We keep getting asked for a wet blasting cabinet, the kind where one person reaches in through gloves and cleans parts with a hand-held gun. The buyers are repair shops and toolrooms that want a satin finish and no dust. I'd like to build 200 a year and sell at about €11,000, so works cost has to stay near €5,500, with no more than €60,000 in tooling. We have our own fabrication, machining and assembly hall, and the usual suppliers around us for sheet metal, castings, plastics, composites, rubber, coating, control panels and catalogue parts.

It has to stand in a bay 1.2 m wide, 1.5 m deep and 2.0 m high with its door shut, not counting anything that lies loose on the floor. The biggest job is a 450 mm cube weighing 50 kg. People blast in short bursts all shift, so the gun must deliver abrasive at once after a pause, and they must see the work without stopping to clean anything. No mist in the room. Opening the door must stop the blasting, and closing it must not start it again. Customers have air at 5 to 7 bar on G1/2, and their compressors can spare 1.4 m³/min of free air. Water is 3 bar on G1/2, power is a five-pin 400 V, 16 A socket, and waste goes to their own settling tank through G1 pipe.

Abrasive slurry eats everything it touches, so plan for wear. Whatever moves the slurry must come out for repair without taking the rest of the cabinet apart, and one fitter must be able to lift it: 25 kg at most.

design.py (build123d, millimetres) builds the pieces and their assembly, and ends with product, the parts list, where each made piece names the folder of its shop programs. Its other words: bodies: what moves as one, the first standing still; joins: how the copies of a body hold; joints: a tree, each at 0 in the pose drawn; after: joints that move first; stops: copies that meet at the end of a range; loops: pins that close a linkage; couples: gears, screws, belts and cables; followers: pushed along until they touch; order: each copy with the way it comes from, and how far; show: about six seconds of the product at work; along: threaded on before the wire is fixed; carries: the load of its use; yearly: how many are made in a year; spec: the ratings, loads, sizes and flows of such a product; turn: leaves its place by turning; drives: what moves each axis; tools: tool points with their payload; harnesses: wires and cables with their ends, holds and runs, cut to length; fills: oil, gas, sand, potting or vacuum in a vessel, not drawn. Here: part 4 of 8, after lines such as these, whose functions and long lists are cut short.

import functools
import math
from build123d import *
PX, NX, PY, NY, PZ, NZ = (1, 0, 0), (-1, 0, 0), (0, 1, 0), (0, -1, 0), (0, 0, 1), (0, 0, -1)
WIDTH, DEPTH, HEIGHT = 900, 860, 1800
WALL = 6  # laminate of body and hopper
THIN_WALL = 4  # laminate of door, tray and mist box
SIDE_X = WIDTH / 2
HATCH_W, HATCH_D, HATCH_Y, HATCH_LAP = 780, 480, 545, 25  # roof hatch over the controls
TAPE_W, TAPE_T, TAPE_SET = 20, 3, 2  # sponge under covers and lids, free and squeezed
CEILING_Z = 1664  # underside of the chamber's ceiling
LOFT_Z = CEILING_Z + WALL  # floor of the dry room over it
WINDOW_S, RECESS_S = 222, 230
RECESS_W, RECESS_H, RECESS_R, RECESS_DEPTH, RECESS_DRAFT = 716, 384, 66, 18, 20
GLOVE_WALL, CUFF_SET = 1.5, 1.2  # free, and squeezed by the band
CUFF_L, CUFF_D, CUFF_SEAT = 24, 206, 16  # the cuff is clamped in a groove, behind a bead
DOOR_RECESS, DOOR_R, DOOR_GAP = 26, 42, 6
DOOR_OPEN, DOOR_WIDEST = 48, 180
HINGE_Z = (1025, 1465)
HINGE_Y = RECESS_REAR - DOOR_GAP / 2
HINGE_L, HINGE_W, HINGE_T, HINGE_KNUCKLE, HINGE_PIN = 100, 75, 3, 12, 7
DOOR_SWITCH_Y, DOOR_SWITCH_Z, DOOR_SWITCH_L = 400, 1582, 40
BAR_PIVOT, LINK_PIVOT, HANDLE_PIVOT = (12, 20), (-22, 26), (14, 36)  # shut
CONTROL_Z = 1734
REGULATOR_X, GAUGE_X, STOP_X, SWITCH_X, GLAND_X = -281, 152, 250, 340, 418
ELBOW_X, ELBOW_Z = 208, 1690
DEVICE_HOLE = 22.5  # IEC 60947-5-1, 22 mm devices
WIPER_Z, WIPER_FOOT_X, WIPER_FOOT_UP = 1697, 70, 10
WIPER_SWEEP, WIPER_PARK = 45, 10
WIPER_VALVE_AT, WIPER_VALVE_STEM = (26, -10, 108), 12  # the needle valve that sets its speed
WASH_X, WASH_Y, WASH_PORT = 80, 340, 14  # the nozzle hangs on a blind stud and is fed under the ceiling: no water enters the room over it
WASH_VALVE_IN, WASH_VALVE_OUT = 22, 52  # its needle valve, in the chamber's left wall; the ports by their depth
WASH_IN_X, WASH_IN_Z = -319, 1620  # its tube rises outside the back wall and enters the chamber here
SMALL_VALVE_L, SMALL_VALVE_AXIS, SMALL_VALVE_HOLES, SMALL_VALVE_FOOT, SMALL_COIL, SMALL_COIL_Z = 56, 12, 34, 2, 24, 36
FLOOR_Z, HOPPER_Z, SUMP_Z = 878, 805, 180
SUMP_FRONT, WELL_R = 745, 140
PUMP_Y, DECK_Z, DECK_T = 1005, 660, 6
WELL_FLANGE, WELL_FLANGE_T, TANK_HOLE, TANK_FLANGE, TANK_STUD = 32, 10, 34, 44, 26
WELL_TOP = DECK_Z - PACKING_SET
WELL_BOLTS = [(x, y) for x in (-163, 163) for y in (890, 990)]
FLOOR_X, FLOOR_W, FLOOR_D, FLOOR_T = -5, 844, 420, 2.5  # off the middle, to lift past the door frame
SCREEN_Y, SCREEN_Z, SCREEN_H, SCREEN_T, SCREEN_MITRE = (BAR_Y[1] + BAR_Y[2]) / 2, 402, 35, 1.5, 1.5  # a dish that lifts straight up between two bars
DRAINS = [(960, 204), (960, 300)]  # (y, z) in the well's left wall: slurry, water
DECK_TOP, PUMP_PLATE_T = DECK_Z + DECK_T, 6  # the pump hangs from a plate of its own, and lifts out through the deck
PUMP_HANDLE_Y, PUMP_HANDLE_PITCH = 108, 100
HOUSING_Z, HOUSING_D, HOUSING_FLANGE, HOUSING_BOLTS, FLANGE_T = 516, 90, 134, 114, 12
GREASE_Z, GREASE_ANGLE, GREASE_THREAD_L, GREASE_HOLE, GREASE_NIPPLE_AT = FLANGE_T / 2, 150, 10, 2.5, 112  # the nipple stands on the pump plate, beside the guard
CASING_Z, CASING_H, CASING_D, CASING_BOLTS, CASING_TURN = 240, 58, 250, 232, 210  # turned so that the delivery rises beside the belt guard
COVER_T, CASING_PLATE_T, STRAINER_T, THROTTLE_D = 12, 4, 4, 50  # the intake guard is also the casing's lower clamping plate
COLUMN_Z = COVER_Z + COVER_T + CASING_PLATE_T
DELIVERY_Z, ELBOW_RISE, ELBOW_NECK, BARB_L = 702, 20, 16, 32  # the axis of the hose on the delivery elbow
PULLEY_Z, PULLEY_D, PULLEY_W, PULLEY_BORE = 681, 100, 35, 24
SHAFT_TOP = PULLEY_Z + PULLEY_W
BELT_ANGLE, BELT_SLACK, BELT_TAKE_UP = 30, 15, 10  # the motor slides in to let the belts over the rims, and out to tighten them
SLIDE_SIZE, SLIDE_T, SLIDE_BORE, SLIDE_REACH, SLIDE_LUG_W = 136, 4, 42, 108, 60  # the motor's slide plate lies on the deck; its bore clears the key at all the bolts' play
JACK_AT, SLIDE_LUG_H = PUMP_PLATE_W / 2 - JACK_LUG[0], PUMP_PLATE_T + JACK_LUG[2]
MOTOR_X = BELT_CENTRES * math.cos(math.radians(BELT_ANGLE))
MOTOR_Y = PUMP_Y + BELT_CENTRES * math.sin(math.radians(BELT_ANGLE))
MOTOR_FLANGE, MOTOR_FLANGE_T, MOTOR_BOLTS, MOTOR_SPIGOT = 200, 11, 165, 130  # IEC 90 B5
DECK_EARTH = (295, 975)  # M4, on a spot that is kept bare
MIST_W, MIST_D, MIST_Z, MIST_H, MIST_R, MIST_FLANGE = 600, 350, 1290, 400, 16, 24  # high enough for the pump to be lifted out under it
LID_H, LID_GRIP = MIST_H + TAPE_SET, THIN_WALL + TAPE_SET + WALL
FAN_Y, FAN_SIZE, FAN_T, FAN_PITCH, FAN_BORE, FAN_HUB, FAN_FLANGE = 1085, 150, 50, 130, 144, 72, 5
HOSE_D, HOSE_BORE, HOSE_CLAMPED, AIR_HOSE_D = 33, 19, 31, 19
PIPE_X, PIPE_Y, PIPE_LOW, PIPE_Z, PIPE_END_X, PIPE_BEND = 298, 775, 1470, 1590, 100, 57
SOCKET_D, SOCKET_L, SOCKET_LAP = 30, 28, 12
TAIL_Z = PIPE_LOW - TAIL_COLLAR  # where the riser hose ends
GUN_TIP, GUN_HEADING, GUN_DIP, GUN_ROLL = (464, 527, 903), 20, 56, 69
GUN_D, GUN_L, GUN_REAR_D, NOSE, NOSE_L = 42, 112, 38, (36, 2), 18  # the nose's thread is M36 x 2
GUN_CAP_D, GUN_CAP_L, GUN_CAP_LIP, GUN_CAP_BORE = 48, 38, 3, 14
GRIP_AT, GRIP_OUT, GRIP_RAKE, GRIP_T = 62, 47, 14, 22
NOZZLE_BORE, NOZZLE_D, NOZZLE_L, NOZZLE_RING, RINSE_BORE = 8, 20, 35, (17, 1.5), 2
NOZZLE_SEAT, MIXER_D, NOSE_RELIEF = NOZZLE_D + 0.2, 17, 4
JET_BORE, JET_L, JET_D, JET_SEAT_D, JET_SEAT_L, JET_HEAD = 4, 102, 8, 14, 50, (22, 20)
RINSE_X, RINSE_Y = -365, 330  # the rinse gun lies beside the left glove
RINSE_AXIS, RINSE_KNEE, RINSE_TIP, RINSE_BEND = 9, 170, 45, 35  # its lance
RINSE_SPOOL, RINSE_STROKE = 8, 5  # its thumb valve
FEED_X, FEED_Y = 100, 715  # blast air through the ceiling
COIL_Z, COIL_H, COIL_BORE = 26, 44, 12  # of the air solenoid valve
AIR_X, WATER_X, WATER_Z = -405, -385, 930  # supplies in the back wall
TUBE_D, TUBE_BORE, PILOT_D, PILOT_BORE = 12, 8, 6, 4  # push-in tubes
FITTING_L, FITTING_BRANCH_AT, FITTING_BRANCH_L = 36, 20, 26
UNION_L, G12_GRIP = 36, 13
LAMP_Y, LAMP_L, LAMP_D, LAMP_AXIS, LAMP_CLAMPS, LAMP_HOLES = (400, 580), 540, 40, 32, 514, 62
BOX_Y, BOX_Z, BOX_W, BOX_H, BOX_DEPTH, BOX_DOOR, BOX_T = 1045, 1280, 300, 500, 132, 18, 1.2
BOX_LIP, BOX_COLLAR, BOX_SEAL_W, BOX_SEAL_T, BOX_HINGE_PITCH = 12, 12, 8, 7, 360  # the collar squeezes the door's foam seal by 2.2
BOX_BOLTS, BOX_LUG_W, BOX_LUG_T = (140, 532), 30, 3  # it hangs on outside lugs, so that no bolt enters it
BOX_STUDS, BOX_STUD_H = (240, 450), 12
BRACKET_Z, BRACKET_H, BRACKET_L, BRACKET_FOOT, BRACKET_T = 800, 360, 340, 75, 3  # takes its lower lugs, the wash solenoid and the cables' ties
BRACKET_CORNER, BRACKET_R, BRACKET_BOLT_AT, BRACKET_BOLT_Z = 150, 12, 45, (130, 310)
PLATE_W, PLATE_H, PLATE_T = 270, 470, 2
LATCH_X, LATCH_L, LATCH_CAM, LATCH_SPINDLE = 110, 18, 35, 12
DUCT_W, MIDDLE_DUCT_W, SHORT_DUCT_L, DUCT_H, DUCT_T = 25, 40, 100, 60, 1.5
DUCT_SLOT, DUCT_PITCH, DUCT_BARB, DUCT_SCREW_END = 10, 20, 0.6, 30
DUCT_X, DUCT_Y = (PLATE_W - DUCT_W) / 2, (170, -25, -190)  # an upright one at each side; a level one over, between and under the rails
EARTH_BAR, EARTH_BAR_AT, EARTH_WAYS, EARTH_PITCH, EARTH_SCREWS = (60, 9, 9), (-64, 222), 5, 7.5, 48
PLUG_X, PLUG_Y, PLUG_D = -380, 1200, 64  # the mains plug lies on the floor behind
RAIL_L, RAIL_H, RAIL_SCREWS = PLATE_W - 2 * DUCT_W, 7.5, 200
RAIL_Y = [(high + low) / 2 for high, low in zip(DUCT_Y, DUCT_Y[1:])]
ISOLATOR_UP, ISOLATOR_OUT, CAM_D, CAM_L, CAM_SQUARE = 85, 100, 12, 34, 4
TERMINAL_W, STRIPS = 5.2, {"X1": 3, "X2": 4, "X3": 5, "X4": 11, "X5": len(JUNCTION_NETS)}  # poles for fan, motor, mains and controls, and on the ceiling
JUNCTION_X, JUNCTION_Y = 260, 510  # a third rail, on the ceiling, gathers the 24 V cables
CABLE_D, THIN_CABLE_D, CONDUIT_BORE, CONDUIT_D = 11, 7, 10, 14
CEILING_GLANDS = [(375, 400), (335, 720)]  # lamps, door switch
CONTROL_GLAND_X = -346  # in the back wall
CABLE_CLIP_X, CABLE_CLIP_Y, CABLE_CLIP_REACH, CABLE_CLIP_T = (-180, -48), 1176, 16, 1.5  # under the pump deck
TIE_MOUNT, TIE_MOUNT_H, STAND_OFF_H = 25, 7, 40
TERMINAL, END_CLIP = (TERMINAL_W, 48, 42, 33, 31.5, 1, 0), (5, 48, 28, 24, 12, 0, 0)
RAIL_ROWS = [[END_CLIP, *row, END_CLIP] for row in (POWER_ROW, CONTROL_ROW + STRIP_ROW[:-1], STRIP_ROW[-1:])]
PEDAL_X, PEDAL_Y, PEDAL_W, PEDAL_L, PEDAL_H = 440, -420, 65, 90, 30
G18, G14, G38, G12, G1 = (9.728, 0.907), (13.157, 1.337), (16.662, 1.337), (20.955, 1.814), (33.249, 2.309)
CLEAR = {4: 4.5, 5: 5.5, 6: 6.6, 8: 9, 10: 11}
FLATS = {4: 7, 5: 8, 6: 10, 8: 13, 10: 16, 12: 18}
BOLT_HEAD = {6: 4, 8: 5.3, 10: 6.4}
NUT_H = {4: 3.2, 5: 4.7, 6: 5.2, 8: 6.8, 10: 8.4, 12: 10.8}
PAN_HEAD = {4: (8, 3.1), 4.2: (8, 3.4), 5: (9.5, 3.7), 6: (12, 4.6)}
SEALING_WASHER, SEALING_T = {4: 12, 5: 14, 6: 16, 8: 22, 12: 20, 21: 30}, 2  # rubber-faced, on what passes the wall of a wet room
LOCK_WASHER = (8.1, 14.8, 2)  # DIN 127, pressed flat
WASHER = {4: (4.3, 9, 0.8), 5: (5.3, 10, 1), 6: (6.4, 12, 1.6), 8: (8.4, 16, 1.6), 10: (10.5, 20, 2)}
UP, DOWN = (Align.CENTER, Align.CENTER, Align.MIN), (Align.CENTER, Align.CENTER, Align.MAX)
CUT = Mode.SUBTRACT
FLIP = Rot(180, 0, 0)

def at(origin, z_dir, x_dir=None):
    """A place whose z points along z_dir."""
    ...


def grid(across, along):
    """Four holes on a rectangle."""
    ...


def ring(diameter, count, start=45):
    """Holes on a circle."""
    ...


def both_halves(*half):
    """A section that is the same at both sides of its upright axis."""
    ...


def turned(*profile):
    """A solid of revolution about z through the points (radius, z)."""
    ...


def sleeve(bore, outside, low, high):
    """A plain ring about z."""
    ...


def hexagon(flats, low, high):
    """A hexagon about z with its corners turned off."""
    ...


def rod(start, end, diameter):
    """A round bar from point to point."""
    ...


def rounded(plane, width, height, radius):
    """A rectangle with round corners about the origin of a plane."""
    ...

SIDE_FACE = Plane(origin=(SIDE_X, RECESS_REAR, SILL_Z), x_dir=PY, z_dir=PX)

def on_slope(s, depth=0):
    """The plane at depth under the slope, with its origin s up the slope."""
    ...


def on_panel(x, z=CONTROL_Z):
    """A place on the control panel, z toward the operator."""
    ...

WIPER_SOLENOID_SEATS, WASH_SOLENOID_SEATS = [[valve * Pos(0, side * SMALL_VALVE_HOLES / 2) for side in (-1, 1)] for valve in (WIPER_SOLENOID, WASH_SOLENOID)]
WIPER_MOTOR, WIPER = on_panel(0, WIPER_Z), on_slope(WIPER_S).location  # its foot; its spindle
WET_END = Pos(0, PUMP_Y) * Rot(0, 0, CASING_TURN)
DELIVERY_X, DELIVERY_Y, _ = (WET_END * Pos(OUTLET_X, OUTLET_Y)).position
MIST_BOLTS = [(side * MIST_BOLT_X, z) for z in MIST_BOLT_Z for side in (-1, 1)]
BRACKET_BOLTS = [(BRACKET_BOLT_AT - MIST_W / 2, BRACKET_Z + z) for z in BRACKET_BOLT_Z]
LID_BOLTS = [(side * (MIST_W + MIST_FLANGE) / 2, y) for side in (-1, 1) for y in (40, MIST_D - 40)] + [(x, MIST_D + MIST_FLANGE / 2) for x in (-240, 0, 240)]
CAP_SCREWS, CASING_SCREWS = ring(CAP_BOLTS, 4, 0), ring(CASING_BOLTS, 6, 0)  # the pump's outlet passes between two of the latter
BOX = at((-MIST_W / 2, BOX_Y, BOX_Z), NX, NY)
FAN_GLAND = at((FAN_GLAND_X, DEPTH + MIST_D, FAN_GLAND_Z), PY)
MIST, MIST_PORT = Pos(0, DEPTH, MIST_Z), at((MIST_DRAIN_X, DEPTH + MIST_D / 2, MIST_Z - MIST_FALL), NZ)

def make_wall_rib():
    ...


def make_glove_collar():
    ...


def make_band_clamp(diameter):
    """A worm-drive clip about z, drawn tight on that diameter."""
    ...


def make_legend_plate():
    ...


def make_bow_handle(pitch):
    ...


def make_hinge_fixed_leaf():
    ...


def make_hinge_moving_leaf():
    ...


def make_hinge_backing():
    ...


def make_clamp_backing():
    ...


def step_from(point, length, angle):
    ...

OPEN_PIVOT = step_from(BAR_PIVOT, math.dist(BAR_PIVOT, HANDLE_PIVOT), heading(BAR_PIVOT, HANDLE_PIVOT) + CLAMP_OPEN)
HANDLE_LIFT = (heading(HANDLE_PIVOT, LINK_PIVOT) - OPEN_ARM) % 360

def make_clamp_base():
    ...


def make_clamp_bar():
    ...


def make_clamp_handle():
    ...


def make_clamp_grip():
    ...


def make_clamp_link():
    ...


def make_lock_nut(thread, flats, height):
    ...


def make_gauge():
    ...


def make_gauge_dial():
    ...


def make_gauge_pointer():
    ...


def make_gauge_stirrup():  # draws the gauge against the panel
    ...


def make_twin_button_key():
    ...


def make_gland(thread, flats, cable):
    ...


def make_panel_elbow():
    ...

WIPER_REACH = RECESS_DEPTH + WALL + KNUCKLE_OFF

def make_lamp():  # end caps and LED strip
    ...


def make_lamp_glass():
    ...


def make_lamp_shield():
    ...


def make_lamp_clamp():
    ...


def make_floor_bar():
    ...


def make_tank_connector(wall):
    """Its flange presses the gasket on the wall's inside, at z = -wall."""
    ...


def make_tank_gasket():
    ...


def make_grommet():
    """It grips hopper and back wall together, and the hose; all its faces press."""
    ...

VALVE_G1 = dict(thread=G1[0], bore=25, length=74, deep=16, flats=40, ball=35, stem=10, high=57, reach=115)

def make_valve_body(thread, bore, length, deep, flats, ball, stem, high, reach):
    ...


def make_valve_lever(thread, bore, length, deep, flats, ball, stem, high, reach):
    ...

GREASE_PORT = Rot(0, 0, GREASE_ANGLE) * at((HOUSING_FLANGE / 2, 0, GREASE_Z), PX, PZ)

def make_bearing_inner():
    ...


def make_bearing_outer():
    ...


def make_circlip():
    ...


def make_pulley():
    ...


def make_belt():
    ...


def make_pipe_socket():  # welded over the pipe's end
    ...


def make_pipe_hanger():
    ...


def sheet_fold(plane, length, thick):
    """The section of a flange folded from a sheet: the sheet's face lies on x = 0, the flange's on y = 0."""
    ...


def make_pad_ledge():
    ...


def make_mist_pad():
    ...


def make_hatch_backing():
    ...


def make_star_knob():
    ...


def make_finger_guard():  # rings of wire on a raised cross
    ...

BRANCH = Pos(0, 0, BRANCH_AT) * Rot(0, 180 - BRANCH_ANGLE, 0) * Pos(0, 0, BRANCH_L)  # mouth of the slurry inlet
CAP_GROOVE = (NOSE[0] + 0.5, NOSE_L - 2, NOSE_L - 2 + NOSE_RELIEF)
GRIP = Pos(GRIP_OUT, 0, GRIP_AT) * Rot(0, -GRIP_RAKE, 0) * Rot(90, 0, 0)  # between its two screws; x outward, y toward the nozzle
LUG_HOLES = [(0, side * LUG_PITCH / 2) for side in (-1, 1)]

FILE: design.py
def make_blast_nozzle():
    with BuildPart() as nozzle:
        add(turned((8, 0), (NOZZLE_D / 2, 0), (NOZZLE_D / 2, NOZZLE_L), (NOZZLE_BORE / 2, NOZZLE_L), (NOZZLE_BORE / 2, 12)))
    return nozzle.part


def make_nozzle_cap():
    r, core, seat, lip, (root, low, high) = GUN_CAP_D / 2, (NOSE[0] - NOSE[1]) / 2, NOZZLE_SEAT / 2, GUN_CAP_L - GUN_CAP_LIP, CAP_GROOVE
    with BuildPart() as cap:
        with BuildSketch(Plane.XZ) as side:
            Polygon((NOSE[0] / 2, 0), (r - 1, 0), (r, 1), (r, 22), (r - 8, GUN_CAP_L), (GUN_CAP_BORE / 2, GUN_CAP_L), (GUN_CAP_BORE / 2, lip), (seat, lip), (seat, high + 1),
                    (core, high + 1), (core, high), (root / 2, high), (root / 2, low), (NOSE[0] / 2, low), align=None)
            fillet(side.vertices().group_by(Axis.X)[-1].sort_by(Axis.Y)[-1], 24)
            fillet(side.vertices().group_by(Axis.Y)[-1].sort_by(Axis.X)[-1], 3)
        revolve(axis=Axis.Z)
    return cap.part


SLURRY_END = dict(thread=G12[0], flats=27, ferrule=HOSE_D + 3, bore=12)
AIR_END = dict(thread=G14[0], flats=17, ferrule=AIR_HOSE_D + 2, bore=8)
HOSE_END_L = 38


def make_hose_end(thread, flats, ferrule, bore):
    """A male hose tail with its crimped ferrule."""
    r = ferrule / 2
    with BuildPart() as end:
        add(hexagon(flats, 0, 8))
        add(turned((0, -12), (thread / 2, -12), (thread / 2, 12), (r - 2, 12), (r, 14), (r, 20), (r - 1, 22), (r, 24), (r, 28), (r - 1, 30), (r, 32), (r, HOSE_END_L), (0, HOSE_END_L)))
        Hole(bore / 2, HOSE_END_L)
    return end.part


def make_feed_elbow():
    """Under the ceiling: a G1/2 stem up through it, a G1/4 port toward -x"""
    with BuildPart() as elbow:
        extrude(rounded(Plane.XY, 36, 30, 4), -44)
        Cylinder(G12[0] / 2, 26, align=UP)
        add(rod((0, 0, -36), (0, 0, 26), 11), mode=CUT)
        with Locations(at((-18, 0, -30), NX)):
            Hole(G14[0] / 2, 12.5)
            Hole(5, 18)
    return elbow.part


def make_check_valve():
    """Angle pattern: female below, male toward -x"""
    with BuildPart() as valve:
        add(hexagon(30, 0, 46), rotation=(0, 0, 30))
        add([rod((0, 0, 30), (-40, 0, 30), 24), rod((-40, 0, 30), (-53, 0, 30), G12[0])])
        Hole(G12[0] / 2, 13)
        Hole(7, 38)
        add(rod((0, 0, 30), (-53, 0, 30), 13), mode=CUT)
    return valve.part


def make_air_solenoid():
    """A pilot-worked diaphragm valve; its coil slides over the core tube"""
    with BuildPart() as valve:
        with Locations(Rot(0, 90, 0)):
            add(hexagon(27, -33, 33))
        extrude(rounded(Plane.XY.offset(6), 46, 46, 6), 16)  # diaphragm cover
        with Locations(*grid(36, 36)):
            add(hexagon(7, 22, 25))
        add(turned((0, 22), (11, 22), (11, COIL_Z), (COIL_BORE / 2, COIL_Z), (COIL_BORE / 2, COIL_Z + COIL_H + 5), (0, COIL_Z + COIL_H + 5)))  # core tube, M12 x 1 at its end
        with Locations(at((-33, 0, 0), NX), at((33, 0, 0), PX)):
            Hole(G12[0] / 2, 14.5)
            Hole(6.5, 33)
    return valve.part


def make_solenoid_coil():  # with its plug, EN 175301-803 form A
    with BuildPart() as coil:
        extrude(rounded(Plane.XY, 36, 30, 6), COIL_H)
        extrude(rounded(Plane(at((-18, 0, COIL_H / 2), NX)), 28, 28, 3), 28)
        with Locations(at((-46, 0, COIL_H / 2), NX)):
            Cylinder(3, 2, align=UP)  # the plug's screw
        Hole(COIL_BORE / 2 + 0.05, COIL_H)
    return coil.part


def make_small_solenoid(vents):
    """A direct-acting valve on a foot, with push-in ports along x; if it vents its outlet at rest, a silencer stands toward +y"""
    half = SMALL_VALVE_L / 2
    with BuildPart() as valve:
        extrude(rounded(Plane.XY, 22, SMALL_VALVE_HOLES + 12, 3), SMALL_VALVE_FOOT)
        extrude(rounded(Plane.XY, 30, 20, 2), SMALL_COIL_Z - SMALL_COIL / 2)
        extrude(rounded(Plane.XY.offset(SMALL_COIL_Z), SMALL_COIL, 20, 4), SMALL_COIL / 2, both=True)
        add(rod((-half, 0, SMALL_VALVE_AXIS), (half, 0, SMALL_VALVE_AXIS), PILOT_D + 7))
        if vents:
            add(rod((10, 0, SMALL_VALVE_AXIS), (10, 22, SMALL_VALVE_AXIS), 8))
        add(rod((-half, 0, SMALL_VALVE_AXIS), (half, 0, SMALL_VALVE_AXIS), PILOT_BORE), mode=CUT)
        with GridLocations(0, SMALL_VALVE_HOLES, 1, 2):
            Hole(CLEAR[4] / 2, SMALL_VALVE_FOOT)
    return valve.part


def make_air_union():
    """G1/2, female at z = 0 and male along +z; its nut joins the halves without turning either"""
    with BuildPart() as union:
        add([hexagon(27, 0, 12), hexagon(36, 12, 27), hexagon(24, 27, UNION_L), rod((0, 0, UNION_L), (0, 0, UNION_L + G12_GRIP), G12[0])])
        Hole(G12[0] / 2, 14.5)
        Hole(7, UNION_L + G12_GRIP)
    return union.part


def make_wash_tee():
    """G1/2, female at z = 0 and male along +z, with a 6 mm push-in branch along +x"""
    branch = (0, 0, FITTING_BRANCH_AT), (FITTING_BRANCH_L, 0, FITTING_BRANCH_AT)
    with BuildPart() as tee:
        add([hexagon(27, 0, FITTING_L), rod((0, 0, FITTING_L), (0, 0, FITTING_L + G12_GRIP), G12[0]), rod(*branch, PILOT_D + 6)])
        Hole(G12[0] / 2, 14.5)
        Hole(7, FITTING_L + G12_GRIP)
        add(rod(*branch, PILOT_BORE), mode=CUT)
    return tee.part


def make_bulkhead():
    """G1/2: female inside the wall, male through it along +z"""
    with BuildPart() as bulkhead:
        add(hexagon(30, -WALL - 20, -WALL))
        add(rod((0, 0, -WALL), (0, 0, 24), G12[0]))
        with Locations((0, 0, -WALL - 20)):
            Hole(G12[0] / 2, 14.5)
        Hole(7, 24)
    return bulkhead.part

def make_push_fitting(thread, flats, tube, bore, female=False, branch=False):
    """A push-in fitting with its tube along +z and, as a tee, a 6 mm branch along +x"""
    with BuildPart() as fitting:
        add([hexagon(flats, 0, 12), rod((0, 0, 0), (0, 0, FITTING_L), tube + 7)])
        add(rod((0, 0, -10), (0, 0, 8), thread), mode=CUT if female else Mode.ADD)
        if branch:
            add(rod((0, 0, FITTING_BRANCH_AT), (FITTING_BRANCH_L, 0, FITTING_BRANCH_AT), PILOT_D + 6))
            add(rod((0, 0, FITTING_BRANCH_AT), (FITTING_BRANCH_L, 0, FITTING_BRANCH_AT), PILOT_BORE - 0.5), mode=CUT)
        Hole(bore / 2, FITTING_L)
    return fitting.part


def make_push_elbow():
    """G1/2 male along -z, 12 mm tube along +x"""
    with BuildPart() as elbow:
        add([hexagon(24, 0, 8), rod((0, 0, -12), (0, 0, FITTING_BRANCH_AT + 11), G12[0]), rod((0, 0, FITTING_BRANCH_AT), (FITTING_L, 0, FITTING_BRANCH_AT), TUBE_D + 7)])
        Hole(5.5, FITTING_BRANCH_AT + 6)
        add(rod((0, 0, FITTING_BRANCH_AT), (FITTING_L, 0, FITTING_BRANCH_AT), TUBE_BORE), mode=CUT)
    return elbow.part


def make_needle_valve():
    """Angle pattern, behind the wall whose outside is z = 0: in along +x, out along -z"""
    inlet = (0, 0, -WASH_VALVE_IN), (FITTING_BRANCH_L, 0, -WASH_VALVE_IN)
    with BuildPart() as valve:
        add([hexagon(17, -WALL - 6, -WALL), rod((0, 0, -WASH_VALVE_OUT), (0, 0, 6), 12), rod((0, 0, -34), (0, 0, -WALL), 16), rod(*inlet, PILOT_D + 6)])
        add(turned((0, 6), (3, 6), (3, -18), (4, -18), (4, -28), (PILOT_BORE / 2, -28), (PILOT_BORE / 2, -WASH_VALVE_OUT), (0, -WASH_VALVE_OUT)), mode=CUT)
        add(rod(*inlet, PILOT_BORE), mode=CUT)
    return valve.part


def make_needle_valve_knob():
    with BuildPart() as knob:
        add(turned((0, 24), (5.75, 24), (5.75, 9), (3, 9), (3, -26), (0, -32)))
        with Locations(*[(x, y, 9) for x, y in ring(12, 12)]):
            Cylinder(0.8, 15, align=UP, mode=CUT)
    return knob.part


def make_air_filter():
    """Ports along z, the bowl toward -y; its inlet carries a nipple"""
    with BuildPart() as unit:
        extrude(rounded(Plane.XY, 56, 44, 8), 64)
        with Locations(at((0, -22, 32), NY)):
            add(turned((0, 0), (25, 0), (25, 85), (16, 102), (5, 102), (5, 116), (0, 116)))
        add([hexagon(24, 64, 72), rod((0, 0, 72), (0, 0, 86), G12[0])])
        Hole(G12[0] / 2, 14.5)
        Hole(7, 86)
    return unit.part


RINSE_VALVE = at((30, 0, RINSE_AXIS), PY)


def make_rinse_gun():
    """A slim lance with a thumb valve and a bent tip; it lies on its side on the work floor."""
    with BuildPart() as gun:
        with BuildLine() as lance:
            FilletPolyline((40, 0, RINSE_AXIS), (RINSE_KNEE, 0, RINSE_AXIS), (*step_from((RINSE_KNEE, 0), RINSE_TIP, -RINSE_BEND), RINSE_AXIS), radius=25)
        with BuildSketch(Plane(at((40, 0, RINSE_AXIS), PX))):
            Circle(5)
        sweep(path=lance.wire())
        extrude(rounded(Plane(at((0, 0, RINSE_AXIS), PX)), 22, 2 * RINSE_AXIS, 5), 85)  # handle with the valve
        add(rod((0, 0, RINSE_AXIS), (-24, 0, RINSE_AXIS), 17))  # tube socket
        with BuildSketch(Plane(at((40, 0, RINSE_AXIS), PX))):
            Circle(RINSE_BORE / 2)
        sweep(path=lance.wire(), mode=CUT)
        add(rod((-24, 0, RINSE_AXIS), (41, 0, RINSE_AXIS), 6), mode=CUT)
        with Locations(RINSE_VALVE * Pos(0, 0, -RINSE_STROKE - 4.5)):
            Cylinder(RINSE_SPOOL / 2 + 0.02, 22, align=UP, mode=CUT)
    return gun.part


def make_rinse_gun_button():
    """A spool whose cross hole lines up with the passage when it is pressed"""
    with BuildPart() as button:
        add(turned((0, -4), (RINSE_SPOOL / 2, -4), (RINSE_SPOOL / 2, 11 + RINSE_STROKE), (7, 11 + RINSE_STROKE), (7, 21), (0, 21)))
        fillet(button.edges().group_by(Axis.Z)[-1], 2)
        with Locations(at((0, 0, RINSE_STROKE), PX)):
            Hole(1.5, RINSE_SPOOL)
    return button.part


# ---------------------------------------------------------------- electrical box
BOX_HINGE = (-BOX_W / 2 - 5, 0, BOX_DEPTH)
BOX_FRONT = BOX_DEPTH + BOX_DOOR
WIRE_ENTRY = 0.55  # of a rail device's shoulder
BOX_GLANDS, BOX_SMALL_GLANDS = [[(x, -BOX_H / 2, 42) for x in row] for row in ((14, 47, 80), (-16, 112))]  # motor, supply, controls; fan, wash solenoid
BOND_STUDS = [at((BOX_T - BOX_W / 2, 205, 80), PX, NZ), at((BOX_T - BOX_W / 2, -170, 105), PX, PY),
              at((45 - BOX_W / 2, -60, BOX_FRONT - BOX_T), NZ, NY)]  # M4, two in the case and one in the door; the wire leaves along x
BOND_STUD_L = 10
LEFT_DUCT_Y = (DUCT_Y[0] + DUCT_Y[2]) / 2
DUCTS = {  # place on the plate, length and width
    "Top duct": (Pos(0, DUCT_Y[0]), RAIL_L, DUCT_W),
    "Middle duct": (Pos(0, DUCT_Y[1]), RAIL_L, MIDDLE_DUCT_W),
    "Bottom duct": (Pos((SHORT_DUCT_L - RAIL_L) / 2, DUCT_Y[2]), SHORT_DUCT_L, DUCT_W),
    "Left duct": (Pos(-DUCT_X, LEFT_DUCT_Y) * Rot(0, 0, -90), DUCT_Y[0] - DUCT_Y[2] + DUCT_W, DUCT_W),
    "Right duct": (Pos(DUCT_X, RAIL_Y[0]) * Rot(0, 0, 90), DUCT_Y[0] - DUCT_Y[1] + DUCT_W, DUCT_W)}
DUCT_BRANCHES = {"Left duct": [LEFT_DUCT_Y - y for y in DUCT_Y], "Right duct": [y - RAIL_Y[0] for y in DUCT_Y[:2]]}
DUCT_SEATS = [place * Pos(side * (length / 2 - DUCT_SCREW_END), 0, DUCT_T) for place, length, _ in DUCTS.values() for side in (-1, 1)]
EARTH_SEATS = [Pos(*EARTH_BAR_AT) * Pos(side * EARTH_SCREWS / 2, 0, EARTH_BAR[2]) for side in (-1, 1)]
PLATE_SCREWS = [(side * RAIL_SCREWS / 2, y) for y in RAIL_Y for side in (-1, 1)] + [(seat.position.X, seat.position.Y) for seat in DUCT_SEATS + EARTH_SEATS]


def box_outline(z, inset):
    return rounded(Plane.XY.offset(z), BOX_W - 2 * inset, BOX_H - 2 * inset, 4 - inset if inset < 3 else BOX_LIP + 6 - inset)


def make_electrical_box():
    with BuildPart() as case:
        extrude(box_outline(0, 0), BOX_DEPTH)
        extrude(box_outline(BOX_DEPTH, BOX_LIP), BOX_COLLAR)
        extrude(box_outline(BOX_DEPTH + BOX_COLLAR, BOX_LIP - 3), -BOX_T)  # the collar's rim makes a gutter
        extrude(box_outline(BOX_T, BOX_T), BOX_DEPTH - 2 * BOX_T, mode=CUT)
        extrude(box_outline(BOX_T, BOX_LIP + BOX_T), BOX_FRONT, mode=CUT)
        with Locations(*grid(*BOX_STUDS)):
            add(sleeve(6, 12, BOX_T, BOX_STUD_H))
        with BuildSketch():  # welded-on lugs
            with GridLocations(BOX_BOLTS[0], 0, 2, 1):
                SlotCenterToCenter(BOX_BOLTS[1], BOX_LUG_W, rotation=90)
            Rectangle(BOX_W, BOX_H - BOX_T, mode=CUT)
            with Locations(*grid(*BOX_BOLTS)):
                Circle(CLEAR[6] / 2, mode=CUT)
        extrude(amount=BOX_LUG_T)
        with Locations(*[at(place, NY) for place in BOX_SMALL_GLANDS]):
            Hole(16.5 / 2, BOX_T)
        with Locations(*[at(place, NY) for place in BOX_GLANDS]):
            Hole(20.5 / 2, BOX_T)
        with Locations(at((-BOX_W / 2, ISOLATOR_UP, ISOLATOR_OUT), NX)):
            Hole(DEVICE_HOLE / 2, BOX_T)
        with Locations(*BOND_STUDS[:2]):
            Cylinder(2, BOND_STUD_L, align=UP)
        for y in (-BOX_HINGE_PITCH / 2, BOX_HINGE_PITCH / 2):  # hinge lugs and pins
            with Locations(*[(BOX_HINGE[0] + 0.5, y + side * 15.1, BOX_DEPTH - 5) for side in (-1, 1)]):
                Box(9, 10, 18)
            add(rod((BOX_HINGE[0], y - 15, BOX_DEPTH), (BOX_HINGE[0], y + 15, BOX_DEPTH), 4))
    return case.part


def make_electrical_door():
    with BuildPart() as door:
        extrude(box_outline(BOX_DEPTH + 1, 0.5), BOX_DOOR - 1)
        extrude(box_outline(BOX_DEPTH, 0.5 + BOX_T), BOX_DOOR - BOX_T, mode=CUT)
        for y in (-BOX_HINGE_PITCH / 2, BOX_HINGE_PITCH / 2):
            with Locations((BOX_HINGE[0] + 3, y, BOX_DEPTH + 2.5)):
                Box(6, 20, 3)
            with Locations(at((BOX_HINGE[0], y, BOX_DEPTH), PY)):
                Cylinder(4.2, 20)
                Hole(2.05, 10)
        with Locations(BOND_STUDS[2]):
            Cylinder(2, BOND_STUD_L, align=UP)
        with Locations((LATCH_X, 0, BOX_FRONT)):
            Hole(DEVICE_HOLE / 2, BOX_T)
    return door.part


def make_box_seal():
    with BuildPart() as seal:
        extrude(box_outline(0, BOX_LIP - 1 - BOX_SEAL_W / 2) - box_outline(0, BOX_LIP - 1 + BOX_SEAL_W / 2), BOX_SEAL_T, dir=NZ)
        fillet(seal.edges().group_by(Axis.Z)[0], 2)
    return seal.part


def make_latch_housing():
    bore = LATCH_SPINDLE / 2 + 0.05
    with BuildPart() as housing:
        add(turned((bore, -LATCH_L), (11, -LATCH_L), (11, 0), (14, 0), (13, 5), (9, 5), (9, -6), (bore, -6)))  # M22 x 1.5
    return housing.part


def make_latch_cam():
    """A double-bit key turns it; the cam reaches along +x behind the case's front."""
    grip = BOX_DOOR + BOX_T
    with BuildPart() as cam:
        add(turned((0, -grip), (9, -grip), (9, -LATCH_L - 0.05), (LATCH_SPINDLE / 2, -LATCH_L - 0.05), (LATCH_SPINDLE / 2, -6), (8.5, -6), (8.5, -3), (2.5, -3), (2.5, 4), (0, 4)))
        Box(13, 2, 6)
        with BuildSketch(Plane.YZ.offset(-9)):  # its sides are ramps that draw the door onto its seal
            Polygon(*both_halves((10, -grip - 4), (10, -grip - 3), (3, -grip)), align=None)
        extrude(amount=LATCH_CAM + 9, dir=PX)
        add(hexagon(10, -grip - 8, -grip - 4))
    return cam.part


def make_wiring_duct(name):
    """Along x; its fingers toward +y are broken out where another runs into it."""
    _, length, width = DUCTS[name]
    side, neck, top = width / 2, width / 2 - 1 - DUCT_BARB, DUCT_H - 1
    with BuildPart() as duct:
        with BuildSketch(Plane.YZ):
            Polygon(*both_halves((side, 0), (side, top - 6), (neck, top - 4.5), (neck, top - 2), (neck + DUCT_BARB, top - 2), (neck, top)), align=None)
            Polygon(*both_halves((side - DUCT_T, DUCT_T), (side - DUCT_T, top - 6.5), (neck - DUCT_T, top - 5), (neck - DUCT_T, top)), align=None, mode=CUT)
        extrude(amount=length / 2, both=True)
        with BuildSketch(Plane.XY.offset(top)):
            with GridLocations(DUCT_PITCH, 0, length // DUCT_PITCH, 1):
                Rectangle(DUCT_SLOT, width)
            for x in DUCT_BRANCHES.get(name, []):
                with Locations((x, side)):
                    Rectangle(DUCT_PITCH + DUCT_SLOT, width)
        extrude(amount=top - DUCT_SLOT, dir=NZ, mode=CUT)
        with GridLocations(length - 2 * DUCT_SCREW_END, 0, 2, 1):
            Hole(CLEAR[4] / 2, DUCT_T)
    return duct.part


def make_duct_cover(length, width):
    side, top = width / 2 - 1, DUCT_H - 1
    with BuildPart() as cover:
        with BuildSketch(Plane.YZ):
            Polygon(*both_halves((side, top), (side, top - 2), (side - DUCT_BARB, top - 2), (side, top - 4), (width / 2, top - 4), (width / 2, DUCT_H)), align=None)
        extrude(amount=length / 2 - 0.25, both=True)
    return cover.part


def make_earth_bar():
    _, wide, high = EARTH_BAR
    with BuildPart() as bar:
        Box(*EARTH_BAR, align=UP)
        with GridLocations(EARTH_PITCH, 0, EARTH_WAYS, 1):
            with Locations(at((0, 0, high / 2), PY)):
                Hole(2.5, wide)  # wire entries
            with Locations((0, 0, high + 3)):
                Cylinder(3, 3, align=DOWN)  # clamping screws
                Box(1, 6, 1.5, align=DOWN, mode=CUT)
        with GridLocations(EARTH_SCREWS, 0, 2, 1):
            Hole(CLEAR[4] / 2, high)
    return bar.part


def make_mounting_plate():
    with BuildPart() as plate:
        with BuildSketch():
            RectangleRounded(PLATE_W, PLATE_H, 4)
            with Locations(*grid(*BOX_STUDS)):
                Circle(CLEAR[6] / 2, mode=CUT)
            with Locations(*PLATE_SCREWS):
                Circle(2, mode=CUT)  # M4
        extrude(amount=PLATE_T)
    return plate.part


def make_din_rail():
    """EN 60715, 35 x 7.5."""
    with BuildPart() as rail:
        with BuildSketch(Plane.YZ):
            Polygon((-13.5, 0), (13.5, 0), (13.5, 6.5), (17.5, 6.5), (17.5, 7.5), (12.5, 7.5), (12.5, 1), (-12.5, 1), (-12.5, 7.5), (-17.5, 7.5), (-17.5, 6.5), (-13.5, 6.5), align=None)
        extrude(amount=RAIL_L / 2, both=True)
        with Locations((-RAIL_SCREWS / 2, 0), (RAIL_SCREWS / 2, 0)):
            Hole(CLEAR[4] / 2, 1)
    return rail.part


def pole_pitch(width, poles):
    return round(0.8 * width / poles, 1)


def make_rail_device(width, height, depth, nose, shoulder, poles, toggle):
    """Its foot grips a rail whose face is z = 0; the terminals are at +y and -y."""
    with BuildPart() as device:
        with Locations((0, 0, -5.5)):
            Box(width, height, shoulder + 5.5, align=UP)
            Box(width, nose, depth + 5.5, align=UP)
        Box(width, 32, 5.5, align=DOWN, mode=CUT)
        Box(width, 35, 1, align=DOWN, mode=CUT)
        if poles:
            pitch = pole_pitch(width, poles)
            with GridLocations(pitch, (height + nose) / 2, poles, 2):
                with Locations((0, 0, WIRE_ENTRY * shoulder)):
                    Box(min(0.8 * pitch, 6), (height - nose) / 2, 5, mode=CUT)  # wire entries
                with Locations((0, 0, shoulder)):
                    Cylinder(min(0.4 * pitch, 3), 3, align=DOWN, mode=CUT)  # clamping screws
                    Box(0.8, min(0.7 * pitch, 5), 4, align=DOWN, mode=CUT)
        if toggle:
            with Locations(Pos(0, 0, depth - 2) * Rot(-30, 0, 0)):
                Box(toggle, 5, 12, align=UP)
    return device.part


def make_terminal_strip(poles, nets=()):
    """A bridge, in one of two shafts, has a tooth in each pole of its net."""
    pole = make_rail_device(*TERMINAL)
    with BuildPart() as strip:
        with GridLocations(TERMINAL_W, 0, poles, 1) as row:
            add(pole)
        for net in sorted({net for net in nets if nets.count(net) > 1}):
            teeth = [place * Pos(0, 5 if net in ("0V", "S12") else -5, TERMINAL[2]) for place, its_net in zip(row.local_locations, nets) if its_net == net]
            with Locations(*teeth):
                Box(2.5, 3, 1, align=UP)
            with Locations(teeth[0] * Pos(-2, 0, 1)):
                Box((teeth[-1].position - teeth[0].position).length + 4, 3, 2, align=(Align.MIN, Align.CENTER, Align.MIN))
    return strip.part


def make_earth_lock_washer():
    with BuildPart() as washer:
        add(sleeve(4.3, 8, 0, 0.5))
        with PolarLocations(4, 11):
            Box(2, 0.4, 0.5, align=UP, mode=CUT)
    return washer.part


def make_mains_plug():
    """IEC 60309, 16 A, five poles; the cable enters at z = 0."""
    with BuildPart() as plug:
        add(turned((0, 0), (14, 0), (17, 25), (PLUG_D / 2 - 4, 45), (PLUG_D / 2, 50), (PLUG_D / 2, 95), (28, 95), (28, 132), (25, 132), (25, 95), (0, 95)))
        for k, (x, y) in enumerate(ring(26.5, 5, 90)):
            with Locations((x, y, 95)):
                Cylinder(2.5 if k else 3.5, 36, align=UP)
    return plug.part


def make_cable_clip():
    """A rubber-lined P-clip; the cable runs along x."""
    middle = CABLE_D / 2 + CABLE_CLIP_T
    with BuildPart() as clip:
        with BuildSketch(Plane.YZ):
            with Locations((0, middle)):
                Circle(middle)
            Rectangle(CABLE_CLIP_REACH + 7, CABLE_CLIP_T, align=(Align.MAX, Align.MIN))
            with Locations((0, middle)):
                Circle(CABLE_D / 2, mode=CUT)
        extrude(amount=6, both=True)
        with Locations((0, -CABLE_CLIP_REACH)):
            Hole(CLEAR[6] / 2, CABLE_CLIP_T)
    return clip.part


def bracket_outline(plane, start):
    """The bracket's long leg, from start out from the back wall."""
    with BuildSketch(plane) as outline:
        Polygon((start, 0), (BRACKET_L - BRACKET_CORNER, 0), (BRACKET_L, BRACKET_CORNER), (BRACKET_L, BRACKET_H), (start, BRACKET_H), align=None)
        fillet(outline.vertices().filter_by(lambda v: v.X > BRACKET_L / 2), BRACKET_R)
        with Locations(*[(BOX_Y - DEPTH + x, BOX_Z - BRACKET_Z + y) for x, y in grid(*BOX_BOLTS) if y < 0]):
            Circle(CLEAR[6] / 2, mode=CUT)
        with Locations(*[(seat.position.Y - DEPTH, seat.position.Z - BRACKET_Z) for seat in WASH_SOLENOID_SEATS]):
            Circle(CLEAR[4] / 2, mode=CUT)
    return outline.sketch


def make_box_bracket():
    with BuildPart() as bracket:
        extrude(bracket_outline(Plane.YZ, 2 * BRACKET_T), BRACKET_T, dir=PX)
        extrude(sheet_fold(Plane.XY, BRACKET_FOOT, BRACKET_T), BRACKET_H, dir=PZ)
        with Locations(*[at((BRACKET_BOLT_AT, 0, z), NY) for z in BRACKET_BOLT_Z]):
            Hole(CLEAR[8] / 2, BRACKET_T)
    return bracket.part


def make_tie_mount(height=TIE_MOUNT_H):
    """The cable lies along x on its bridge, and the tie passes under it."""
    with BuildPart() as mount:
        extrude(rounded(Plane.XY, TIE_MOUNT, TIE_MOUNT, 3), 2)
        Box(12, 7, height, align=UP)
        with Locations((0, 0, height - 2)):
            Box(6, 7, 3, align=DOWN, mode=CUT)
    return mount.part


def make_isolator():
    with BuildPart() as switch:
        extrude(rounded(Plane.XY.offset(-BOX_T), 43, 43, 4), -48)
        with Locations((0, 0, -BOX_T)):
            Hole(11, 11)
            Hole(CAM_D / 2 + 0.05, 11 + CAM_L + 0.1)
        with Locations(*[(x, y, -38) for x, y in ((-21.5, 0), (21.5, 0))]):
            Box(12, 34, 6, mode=CUT)  # wire entries
    return switch.part


def make_isolator_cam():
    """The switch's cam shaft, with a square socket for the knob."""
    with BuildPart() as cam:
        with Locations((0, 0, -BOX_T - 11)):
            Cylinder(CAM_D / 2, CAM_L, align=DOWN)
            Box(CAM_SQUARE + 0.1, CAM_SQUARE + 0.1, 16, align=DOWN, mode=CUT)
    return cam.part


def make_isolator_plate():
    with BuildPart() as plate:
        extrude(rounded(Plane.XY, 48, 48, 3), 5)
        Cylinder(11, 11, align=DOWN)
        Hole(3.05, 11)
    return plate.part


def make_isolator_knob():
    with BuildPart() as knob:
        add(turned((0, -10), (3, -10), (3, 5.1), (17, 5.1), (17, 10), (0, 10)))
        Box(CAM_SQUARE, CAM_SQUARE, 26, align=DOWN)
        extrude(rounded(Plane.XY.offset(10), 36, 9, 4), 16)
        with Locations(at((10, 0, 18), PY)):
            Hole(3, 5)  # for a padlock
    return knob.part


# ---------------------------------------------------------------- fasteners
def shank(d, length):
    return turned((0, -length), (d / 2 - 0.5, -length), (d / 2, 0.5 - length), (d / 2, 0), (0, 0))


@functools.cache
def make_bolt(d, length):
    with BuildPart() as bolt:
        add([hexagon(FLATS[d], 0, BOLT_HEAD[d]), shank(d, length)])
    return bolt.part


@functools.cache
def make_pan_screw(d, length):
    across, high = PAN_HEAD[d]
    with BuildPart() as screw:
        Cylinder(across / 2, high, align=UP)
        fillet(screw.edges().group_by(Axis.Z)[-1], high / 2)
        add(shank(d, length))
        with Locations(Pos(0, 0, high), Pos(0, 0, high) * Rot(0, 0, 90)):
            Box(d, 0.2 * d, 0.6 * high, align=DOWN, mode=CUT)
    return screw.part


@functools.cache
def make_socket_screw(d, length):
    with BuildPart() as screw:
        add([turned((0, 0), (0.85 * d, 0), (0.85 * d, 0.9 * d), (0.75 * d, d), (0, d)), shank(d, length)])
        with BuildSketch(Plane.XY.offset(d)):
            RegularPolygon(0.4 * d, 6, major_radius=False)
        extrude(amount=-0.55 * d, mode=CUT)
    return screw.part


@functools.cache
def make_countersunk_screw(d, length):
    with BuildPart() as screw:
        add([turned((0, 0), (0, -0.62 * d), (d / 2, -0.62 * d), (1.12 * d, 0)), shank(d, length)])
        with BuildSketch():
            RegularPolygon(0.3 * d, 6, major_radius=False)
        extrude(amount=-0.4 * d, mode=CUT)
    return screw.part


@functools.cache
def make_set_screw(d, length):
    with BuildPart() as screw:
        add(shank(d, length))
        with BuildSketch():
            RegularPolygon(d / 4, 6, major_radius=False)
        extrude(amount=-0.6 * d, mode=CUT)
    return screw.part


@functools.cache
def make_nut(d):
    return make_lock_nut(d, FLATS[d], NUT_H[d])


@functools.cache
def make_insert_nut(d):
    """With a nylon ring that locks it."""
    high, flats, collar = NUT_H[d], FLATS[d], 0.3 * d if d > 4 else 1.8
    with BuildPart() as nut:
        add([make_nut(d), turned((d / 2, high), (0.47 * flats, high), (0.4 * flats, high + collar), (d / 2, high + collar))])
    return nut.part


@functools.cache
def make_washer(d):
    bore, outside, thick = WASHER[d]
    with BuildPart() as washer:
        add(sleeve(bore, outside, 0, thick))
    return washer.part


@functools.cache
def make_spring_washer():
    bore, outside, thick = LOCK_WASHER
    with BuildPart() as washer:
        add(sleeve(bore, outside, 0, thick))
        Box(outside, 0.8, thick, align=(Align.MIN, Align.CENTER, Align.MIN), mode=CUT)
    return washer.part


@functools.cache
def make_sealing_washer(d):
    with BuildPart() as washer:
        add(sleeve(d + 0.4, SEALING_WASHER[d], 0, SEALING_T))
    return washer.part


# ---------------------------------------------------------------- places
def turn_about(point, angle):
    """A clamp's piece, swung up about one of its pins."""
    return Pos(point[0], 0, point[1]) * Rot(0, -angle, 0) * Pos(-point[0], 0, -point[1])


def over(place, height):
    return place * Pos(0, 0, height)


def under(place, depth):
    """On the far face of what a fastener passes through."""
    return place * Pos(0, 0, -depth) * FLIP


HINGE_AXIS = Vector(SIDE_X + HINGE_KNUCKLE / 2, HINGE_Y, HINGE_Z[0])
SWING = Pos(HINGE_AXIS) * Rot(0, 0, DOOR_OPEN) * Pos(-HINGE_AXIS)
DOOR = SWING * SIDE_FACE.location
DOOR_SWITCH = at((SIDE_X - DOOR_RECESS, DOOR_SWITCH_Y, DOOR_SWITCH_Z), PX)
HANDLE_UP = Pos(OPEN_PIVOT[0] - HANDLE_PIVOT[0], 0, OPEN_PIVOT[1] - HANDLE_PIVOT[1]) * turn_about(HANDLE_PIVOT, -HANDLE_LIFT)
HATCH = Pos(0, HATCH_Y, HEIGHT + TAPE_SET)
PANE = on_slope(WINDOW_S, RECESS_DEPTH + WALL / 2).location
GAUGES = [on_panel(side * GAUGE_X) for side in (-1, 1)]
WIPER_VALVE = WIPER_MOTOR * Pos(WIPER_VALVE_AT)
WIPER_BOLTS = [WIPER_MOTOR * Pos(side * WIPER_FOOT_X, WIPER_FOOT_UP, 5) for side in (-1, 1)]
WIPER_HEAD = WIPER * Pos(0, 0, -WIPER_REACH) * Rot(0, 0, -WIPER_PARK)
LAMPS = [at((0, y, CEILING_Z), NZ) for y in LAMP_Y]
PUMP = Pos(0, PUMP_Y, 0)
MOTOR = Pos(MOTOR_X, MOTOR_Y, DECK_Z)
PULLEYS = [Pos(0, PUMP_Y, PULLEY_Z), Pos(MOTOR_X, MOTOR_Y, SHAFT_TOP) * FLIP]  # the motor's has its set screw in the lower groove
DELIVERY, SCREEN = Pos(DELIVERY_X, DELIVERY_Y), Pos(0, SCREEN_Y, SCREEN_Z)
PUMP_TOP = over(PUMP, DECK_TOP + PUMP_PLATE_T)
GREASE_ELBOW, GREASE_NIPPLE = over(PUMP, HOUSING_Z) * GREASE_PORT, PUMP_TOP * Rot(0, 0, GREASE_ANGLE) * Pos(GREASE_NIPPLE_AT, 0)
DECK_BOLTS = [Pos(x, y, DECK_TOP) for x, y in WELL_BOLTS]
DECK_NUTS = [at((x, y, WELL_TOP - WELL_FLANGE_T), NZ) for x, y in WELL_BOLTS]
SLIDE = over(MOTOR, DECK_T) * Rot(0, 0, BELT_ANGLE)
JACK = PUMP_TOP * Rot(0, 0, BELT_ANGLE) * Pos(JACK_AT, 0)
MOTOR_SEATS = [MOTOR * Pos(x, y, DECK_T + SLIDE_T) for x, y in ring(MOTOR_BOLTS, 4)]
CASING_SEATS, CASING_GRIP = [WET_END * Pos(x, y, COLUMN_Z) for x, y in CASING_SCREWS], COLUMN_Z - CASING_Z + STRAINER_T
DRAIN_VALVES = [at((-WELL_R - WALL - 48, y, z), stem, NX) for (y, z), stem in zip(DRAINS, (PY, PZ))]  # with its lever open, each turns past the other
MIST_SEATS = [(at((x, DEPTH - WALL, z), NY), WALL + wall) for bolts, wall in ((MIST_BOLTS, THIN_WALL), (BRACKET_BOLTS, BRACKET_T)) for x, z in bolts]  # each with its grip
BOX_SEATS = [under(BOX * Pos(x, y), THIN_WALL if y > 0 else BRACKET_T) for x, y in grid(*BOX_BOLTS)]
LID_SEATS = [MIST * Pos(x, y, LID_H + THIN_WALL) for x, y in LID_BOLTS]
FAN = at((0, FAN_Y, MIST_Z + LID_H), NZ)
GRILLES = [(under(FAN, THIN_WALL), THIN_WALL + FAN_FLANGE), (over(FAN, FAN_T), FAN_FLANGE)]  # each with what its screws pass
FAN_SEATS = [(place * Pos(x, y), grip) for place, grip in GRILLES for x, y in grid(FAN_PITCH, FAN_PITCH)]
GUN = Pos(GUN_TIP) * Rot(0, 0, GUN_HEADING) * Rot(0, 90 + GUN_DIP, 0) * Rot(0, 0, -GUN_ROLL) * Pos(0, 0, -GUN_L - GUN_CAP_L)
GRIP_SEATS = [GUN * GRIP * Pos(x, y, GRIP_T / 2) for x, y in LUG_HOLES]
PIPE_END = at((PIPE_END_X, PIPE_Y, PIPE_Z), NX)
FEED = Pos(FEED_X, FEED_Y, CEILING_Z)
SLURRY_ENDS = [over(PIPE_END, SOCKET_L), GUN * BRANCH]
AIR_ENDS = [FEED * at((-18, 0, -30), NX), under(GUN, JET_HEAD[1])]
AIR_IN, WATER_IN = at((AIR_X, DEPTH, CONTROL_Z), PY, NX), at((WATER_X, DEPTH, WATER_Z), PY, NX)
AIR_UNIONS, WASH_TEE = [over(AIR_IN, 11), FEED * at((-40, 0, 44), NX)], over(WATER_IN, 11) * Rot(0, 0, -90)
AIR_VALVE, WATER_VALVE = at((AIR_X, DEPTH + UNION_L + 110.5, CONTROL_Z), PZ, PY), at((WATER_X, DEPTH + FITTING_L + 38.5, WATER_Z), NX, PY)
SUPPLY_TEE, RINSE_FITTING = at((AIR_X, DEPTH - WALL - 20, CONTROL_Z), NY) * Rot(0, 0, 30), at((WATER_X, DEPTH - WALL - 20, WATER_Z), NY)
PANEL_ELBOWS = [on_panel(ELBOW_X, ELBOW_Z), at((WASH_IN_X, DEPTH, WASH_IN_Z), PY, PZ)]
SOLENOID = FEED * Pos(-73 - UNION_L, 0, 44)
AIR_ELBOWS = [on_panel(REGULATOR_X) * at((side * 35, 0, -52), (side, 0, 0), NZ) for side in (-1, 1)] + [SOLENOID * at((-33, 0, 0), NX, NY)]
GAUGE_TAP = under(on_panel(REGULATOR_X), WALL + 72)
GAUGE_FITTINGS = [under(place, 32) * Rot(0, 0, 180) for place in GAUGES]
WASH = Pos(WASH_X, WASH_Y, CEILING_Z)
HOSE_CLAMPS = [at((DELIVERY_X, DELIVERY_Y - ELBOW_NECK - BARB_L / 2, DELIVERY_Z), NY, PZ) * FLIP, Pos(PIPE_X, PIPE_Y, TAIL_Z - BARB_L / 2) * Rot(0, 0, -90),
               over(MIST_PORT, TANK_STUD + BARB_L / 2)]
RINSE = Pos(RINSE_X, RINSE_Y, FLOOR_Z + FLOOR_T) * Rot(0, 0, 90)
PLATE = over(BOX, BOX_STUD_H + PLATE_T)
EARTH, BONDS = PLATE * Pos(*EARTH_BAR_AT), [BOX * stud for stud in BOND_STUDS]
LATCH = BOX * Pos(LATCH_X, 0, BOX_FRONT)
DUCT_AT = {name: PLATE * place for name, (place, *_) in DUCTS.items()}
PLUG = at((PLUG_X, PLUG_Y, PLUG_D / 2), PY)
RAILS = [PLATE * Pos(0, y) for y in RAIL_Y] + [Pos(JUNCTION_X, JUNCTION_Y, LOFT_Z)]
SLOTS = [[rail * Pos((sum(left[0] for left in row[:k]) - sum(right[0] for right in row[k + 1:])) / 2, 0, RAIL_H) for k in range(len(row))]
         for rail, row in zip(RAILS, RAIL_ROWS)]  # each row stands packed about its rail's middle
STRIP_SLOTS = dict(zip(STRIPS, SLOTS[1][3:-1] + SLOTS[2][1:-1]))
GLANDS = [(BOX * at(place, NY), BOX_T) for place in BOX_GLANDS] + [(at((CONTROL_GLAND_X, DEPTH, CONTROL_Z), PY), WALL)]  # each with its wall
SMALL_GLANDS = [(on_panel(GLAND_X), WALL), (BOX * at(BOX_SMALL_GLANDS[0], NY), BOX_T), (FAN_GLAND, THIN_WALL), *[(Pos(x, y, LOFT_Z), WALL) for x, y in CEILING_GLANDS],
                (BOX * at(BOX_SMALL_GLANDS[1], NY), BOX_T)]
DECK_BOND = at((*DECK_EARTH, DECK_Z), NZ, PX)
CABLE_CLIPS = [at((x, CABLE_CLIP_Y, DECK_Z), NZ) for x in CABLE_CLIP_X]
ISOLATOR = BOX * at((-BOX_W / 2, ISOLATOR_UP, ISOLATOR_OUT), NX)
PEDAL = Pos(PEDAL_X, PEDAL_Y, 0)
PEDAL_WAY = [[470, -270, 4], [545, -170, 4], [565, -85, 25], [520, -45, 70], [450, -30, 120], [412, -15, 185], [440, -8, 255], [490, -8, 365], [455, -8, 545],
             [408, -8, 775], [398, -8, 1085], [395, -6, 1285], [405, 100, 1490], [418, 190, 1680]]  # up the front, as it hangs

if __name__ == "__main__":
    collar, legend, hinge_backing, clamp_backing = make_glove_collar(), make_legend_plate(), make_hinge_backing(), make_clamp_backing()
    fixed_leaf, moving_leaf = make_hinge_fixed_leaf(), make_hinge_moving_leaf()
    clamp_base, clamp_bar, clamp_handle, clamp_grip, clamp_link = make_clamp_base(), make_clamp_bar(), make_clamp_handle(), make_clamp_grip(), make_clamp_link()
    gauge, dial, pointer, stirrup, gauge_nut = make_gauge(), make_gauge_dial(), make_gauge_pointer(), make_gauge_stirrup(), make_lock_nut(G18[0], 14, 3.5)
    wall_rib, twin_key, tie_mount, lock_washer = make_wall_rib(), make_twin_button_key(), make_tie_mount(), make_earth_lock_washer()
    nut_m12, nut_m20, nut_g12, nut_g1 = make_lock_nut(12, 15, 2.5), make_lock_nut(20, 24, 3), make_lock_nut(G12[0], 27, 5), make_lock_nut(G1[0], 41, 8)
    lamp, lamp_glass, lamp_shield, lamp_clamp = make_lamp(), make_lamp_glass(), make_lamp_shield(), make_lamp_clamp()
    glove_clamp, hose_clamp = make_band_clamp(CUFF_D + 2 * CUFF_SET), make_band_clamp(HOSE_CLAMPED)
    floor_bar, grommet, tank_connector, tank_gasket = make_floor_bar(), make_grommet(), make_tank_connector(WALL), make_tank_gasket()
    drain_valve, drain_lever = make_valve_body(**VALVE_G1), make_valve_lever(**VALVE_G1)
    bulkhead, air_union, air_elbow, panel_elbow = make_bulkhead(), make_air_union(), make_push_elbow(), make_panel_elbow()
    pipe_socket, pump_handle = make_pipe_socket(), make_bow_handle(PUMP_HANDLE_PITCH)
    inner_ring, outer_ring, circlip, pulley, belt = make_bearing_inner(), make_bearing_outer(), make_circlip(), make_pulley(), make_belt()
    hanger, slurry_end, air_end, pad_ledge = make_pipe_hanger(), make_hose_end(**SLURRY_END), make_hose_end(**AIR_END), make_pad_ledge()
    din_rail, end_clip, cable_clip, duct_cover = make_din_rail(), make_rail_device(*END_CLIP), make_cable_clip(), make_duct_cover(RAIL_L, DUCT_W)
    gland, small_gland, nut_m16, finger_guard = make_gland(20, 24, CABLE_D), make_gland(16, 19, THIN_CABLE_D), make_lock_nut(16, 19, 2.8), make_finger_guard()
    mist_pad, hatch_backing, star_knob, stand_off = make_mist_pad(), make_hatch_backing(), make_star_knob(), make_tie_mount(STAND_OFF_H)
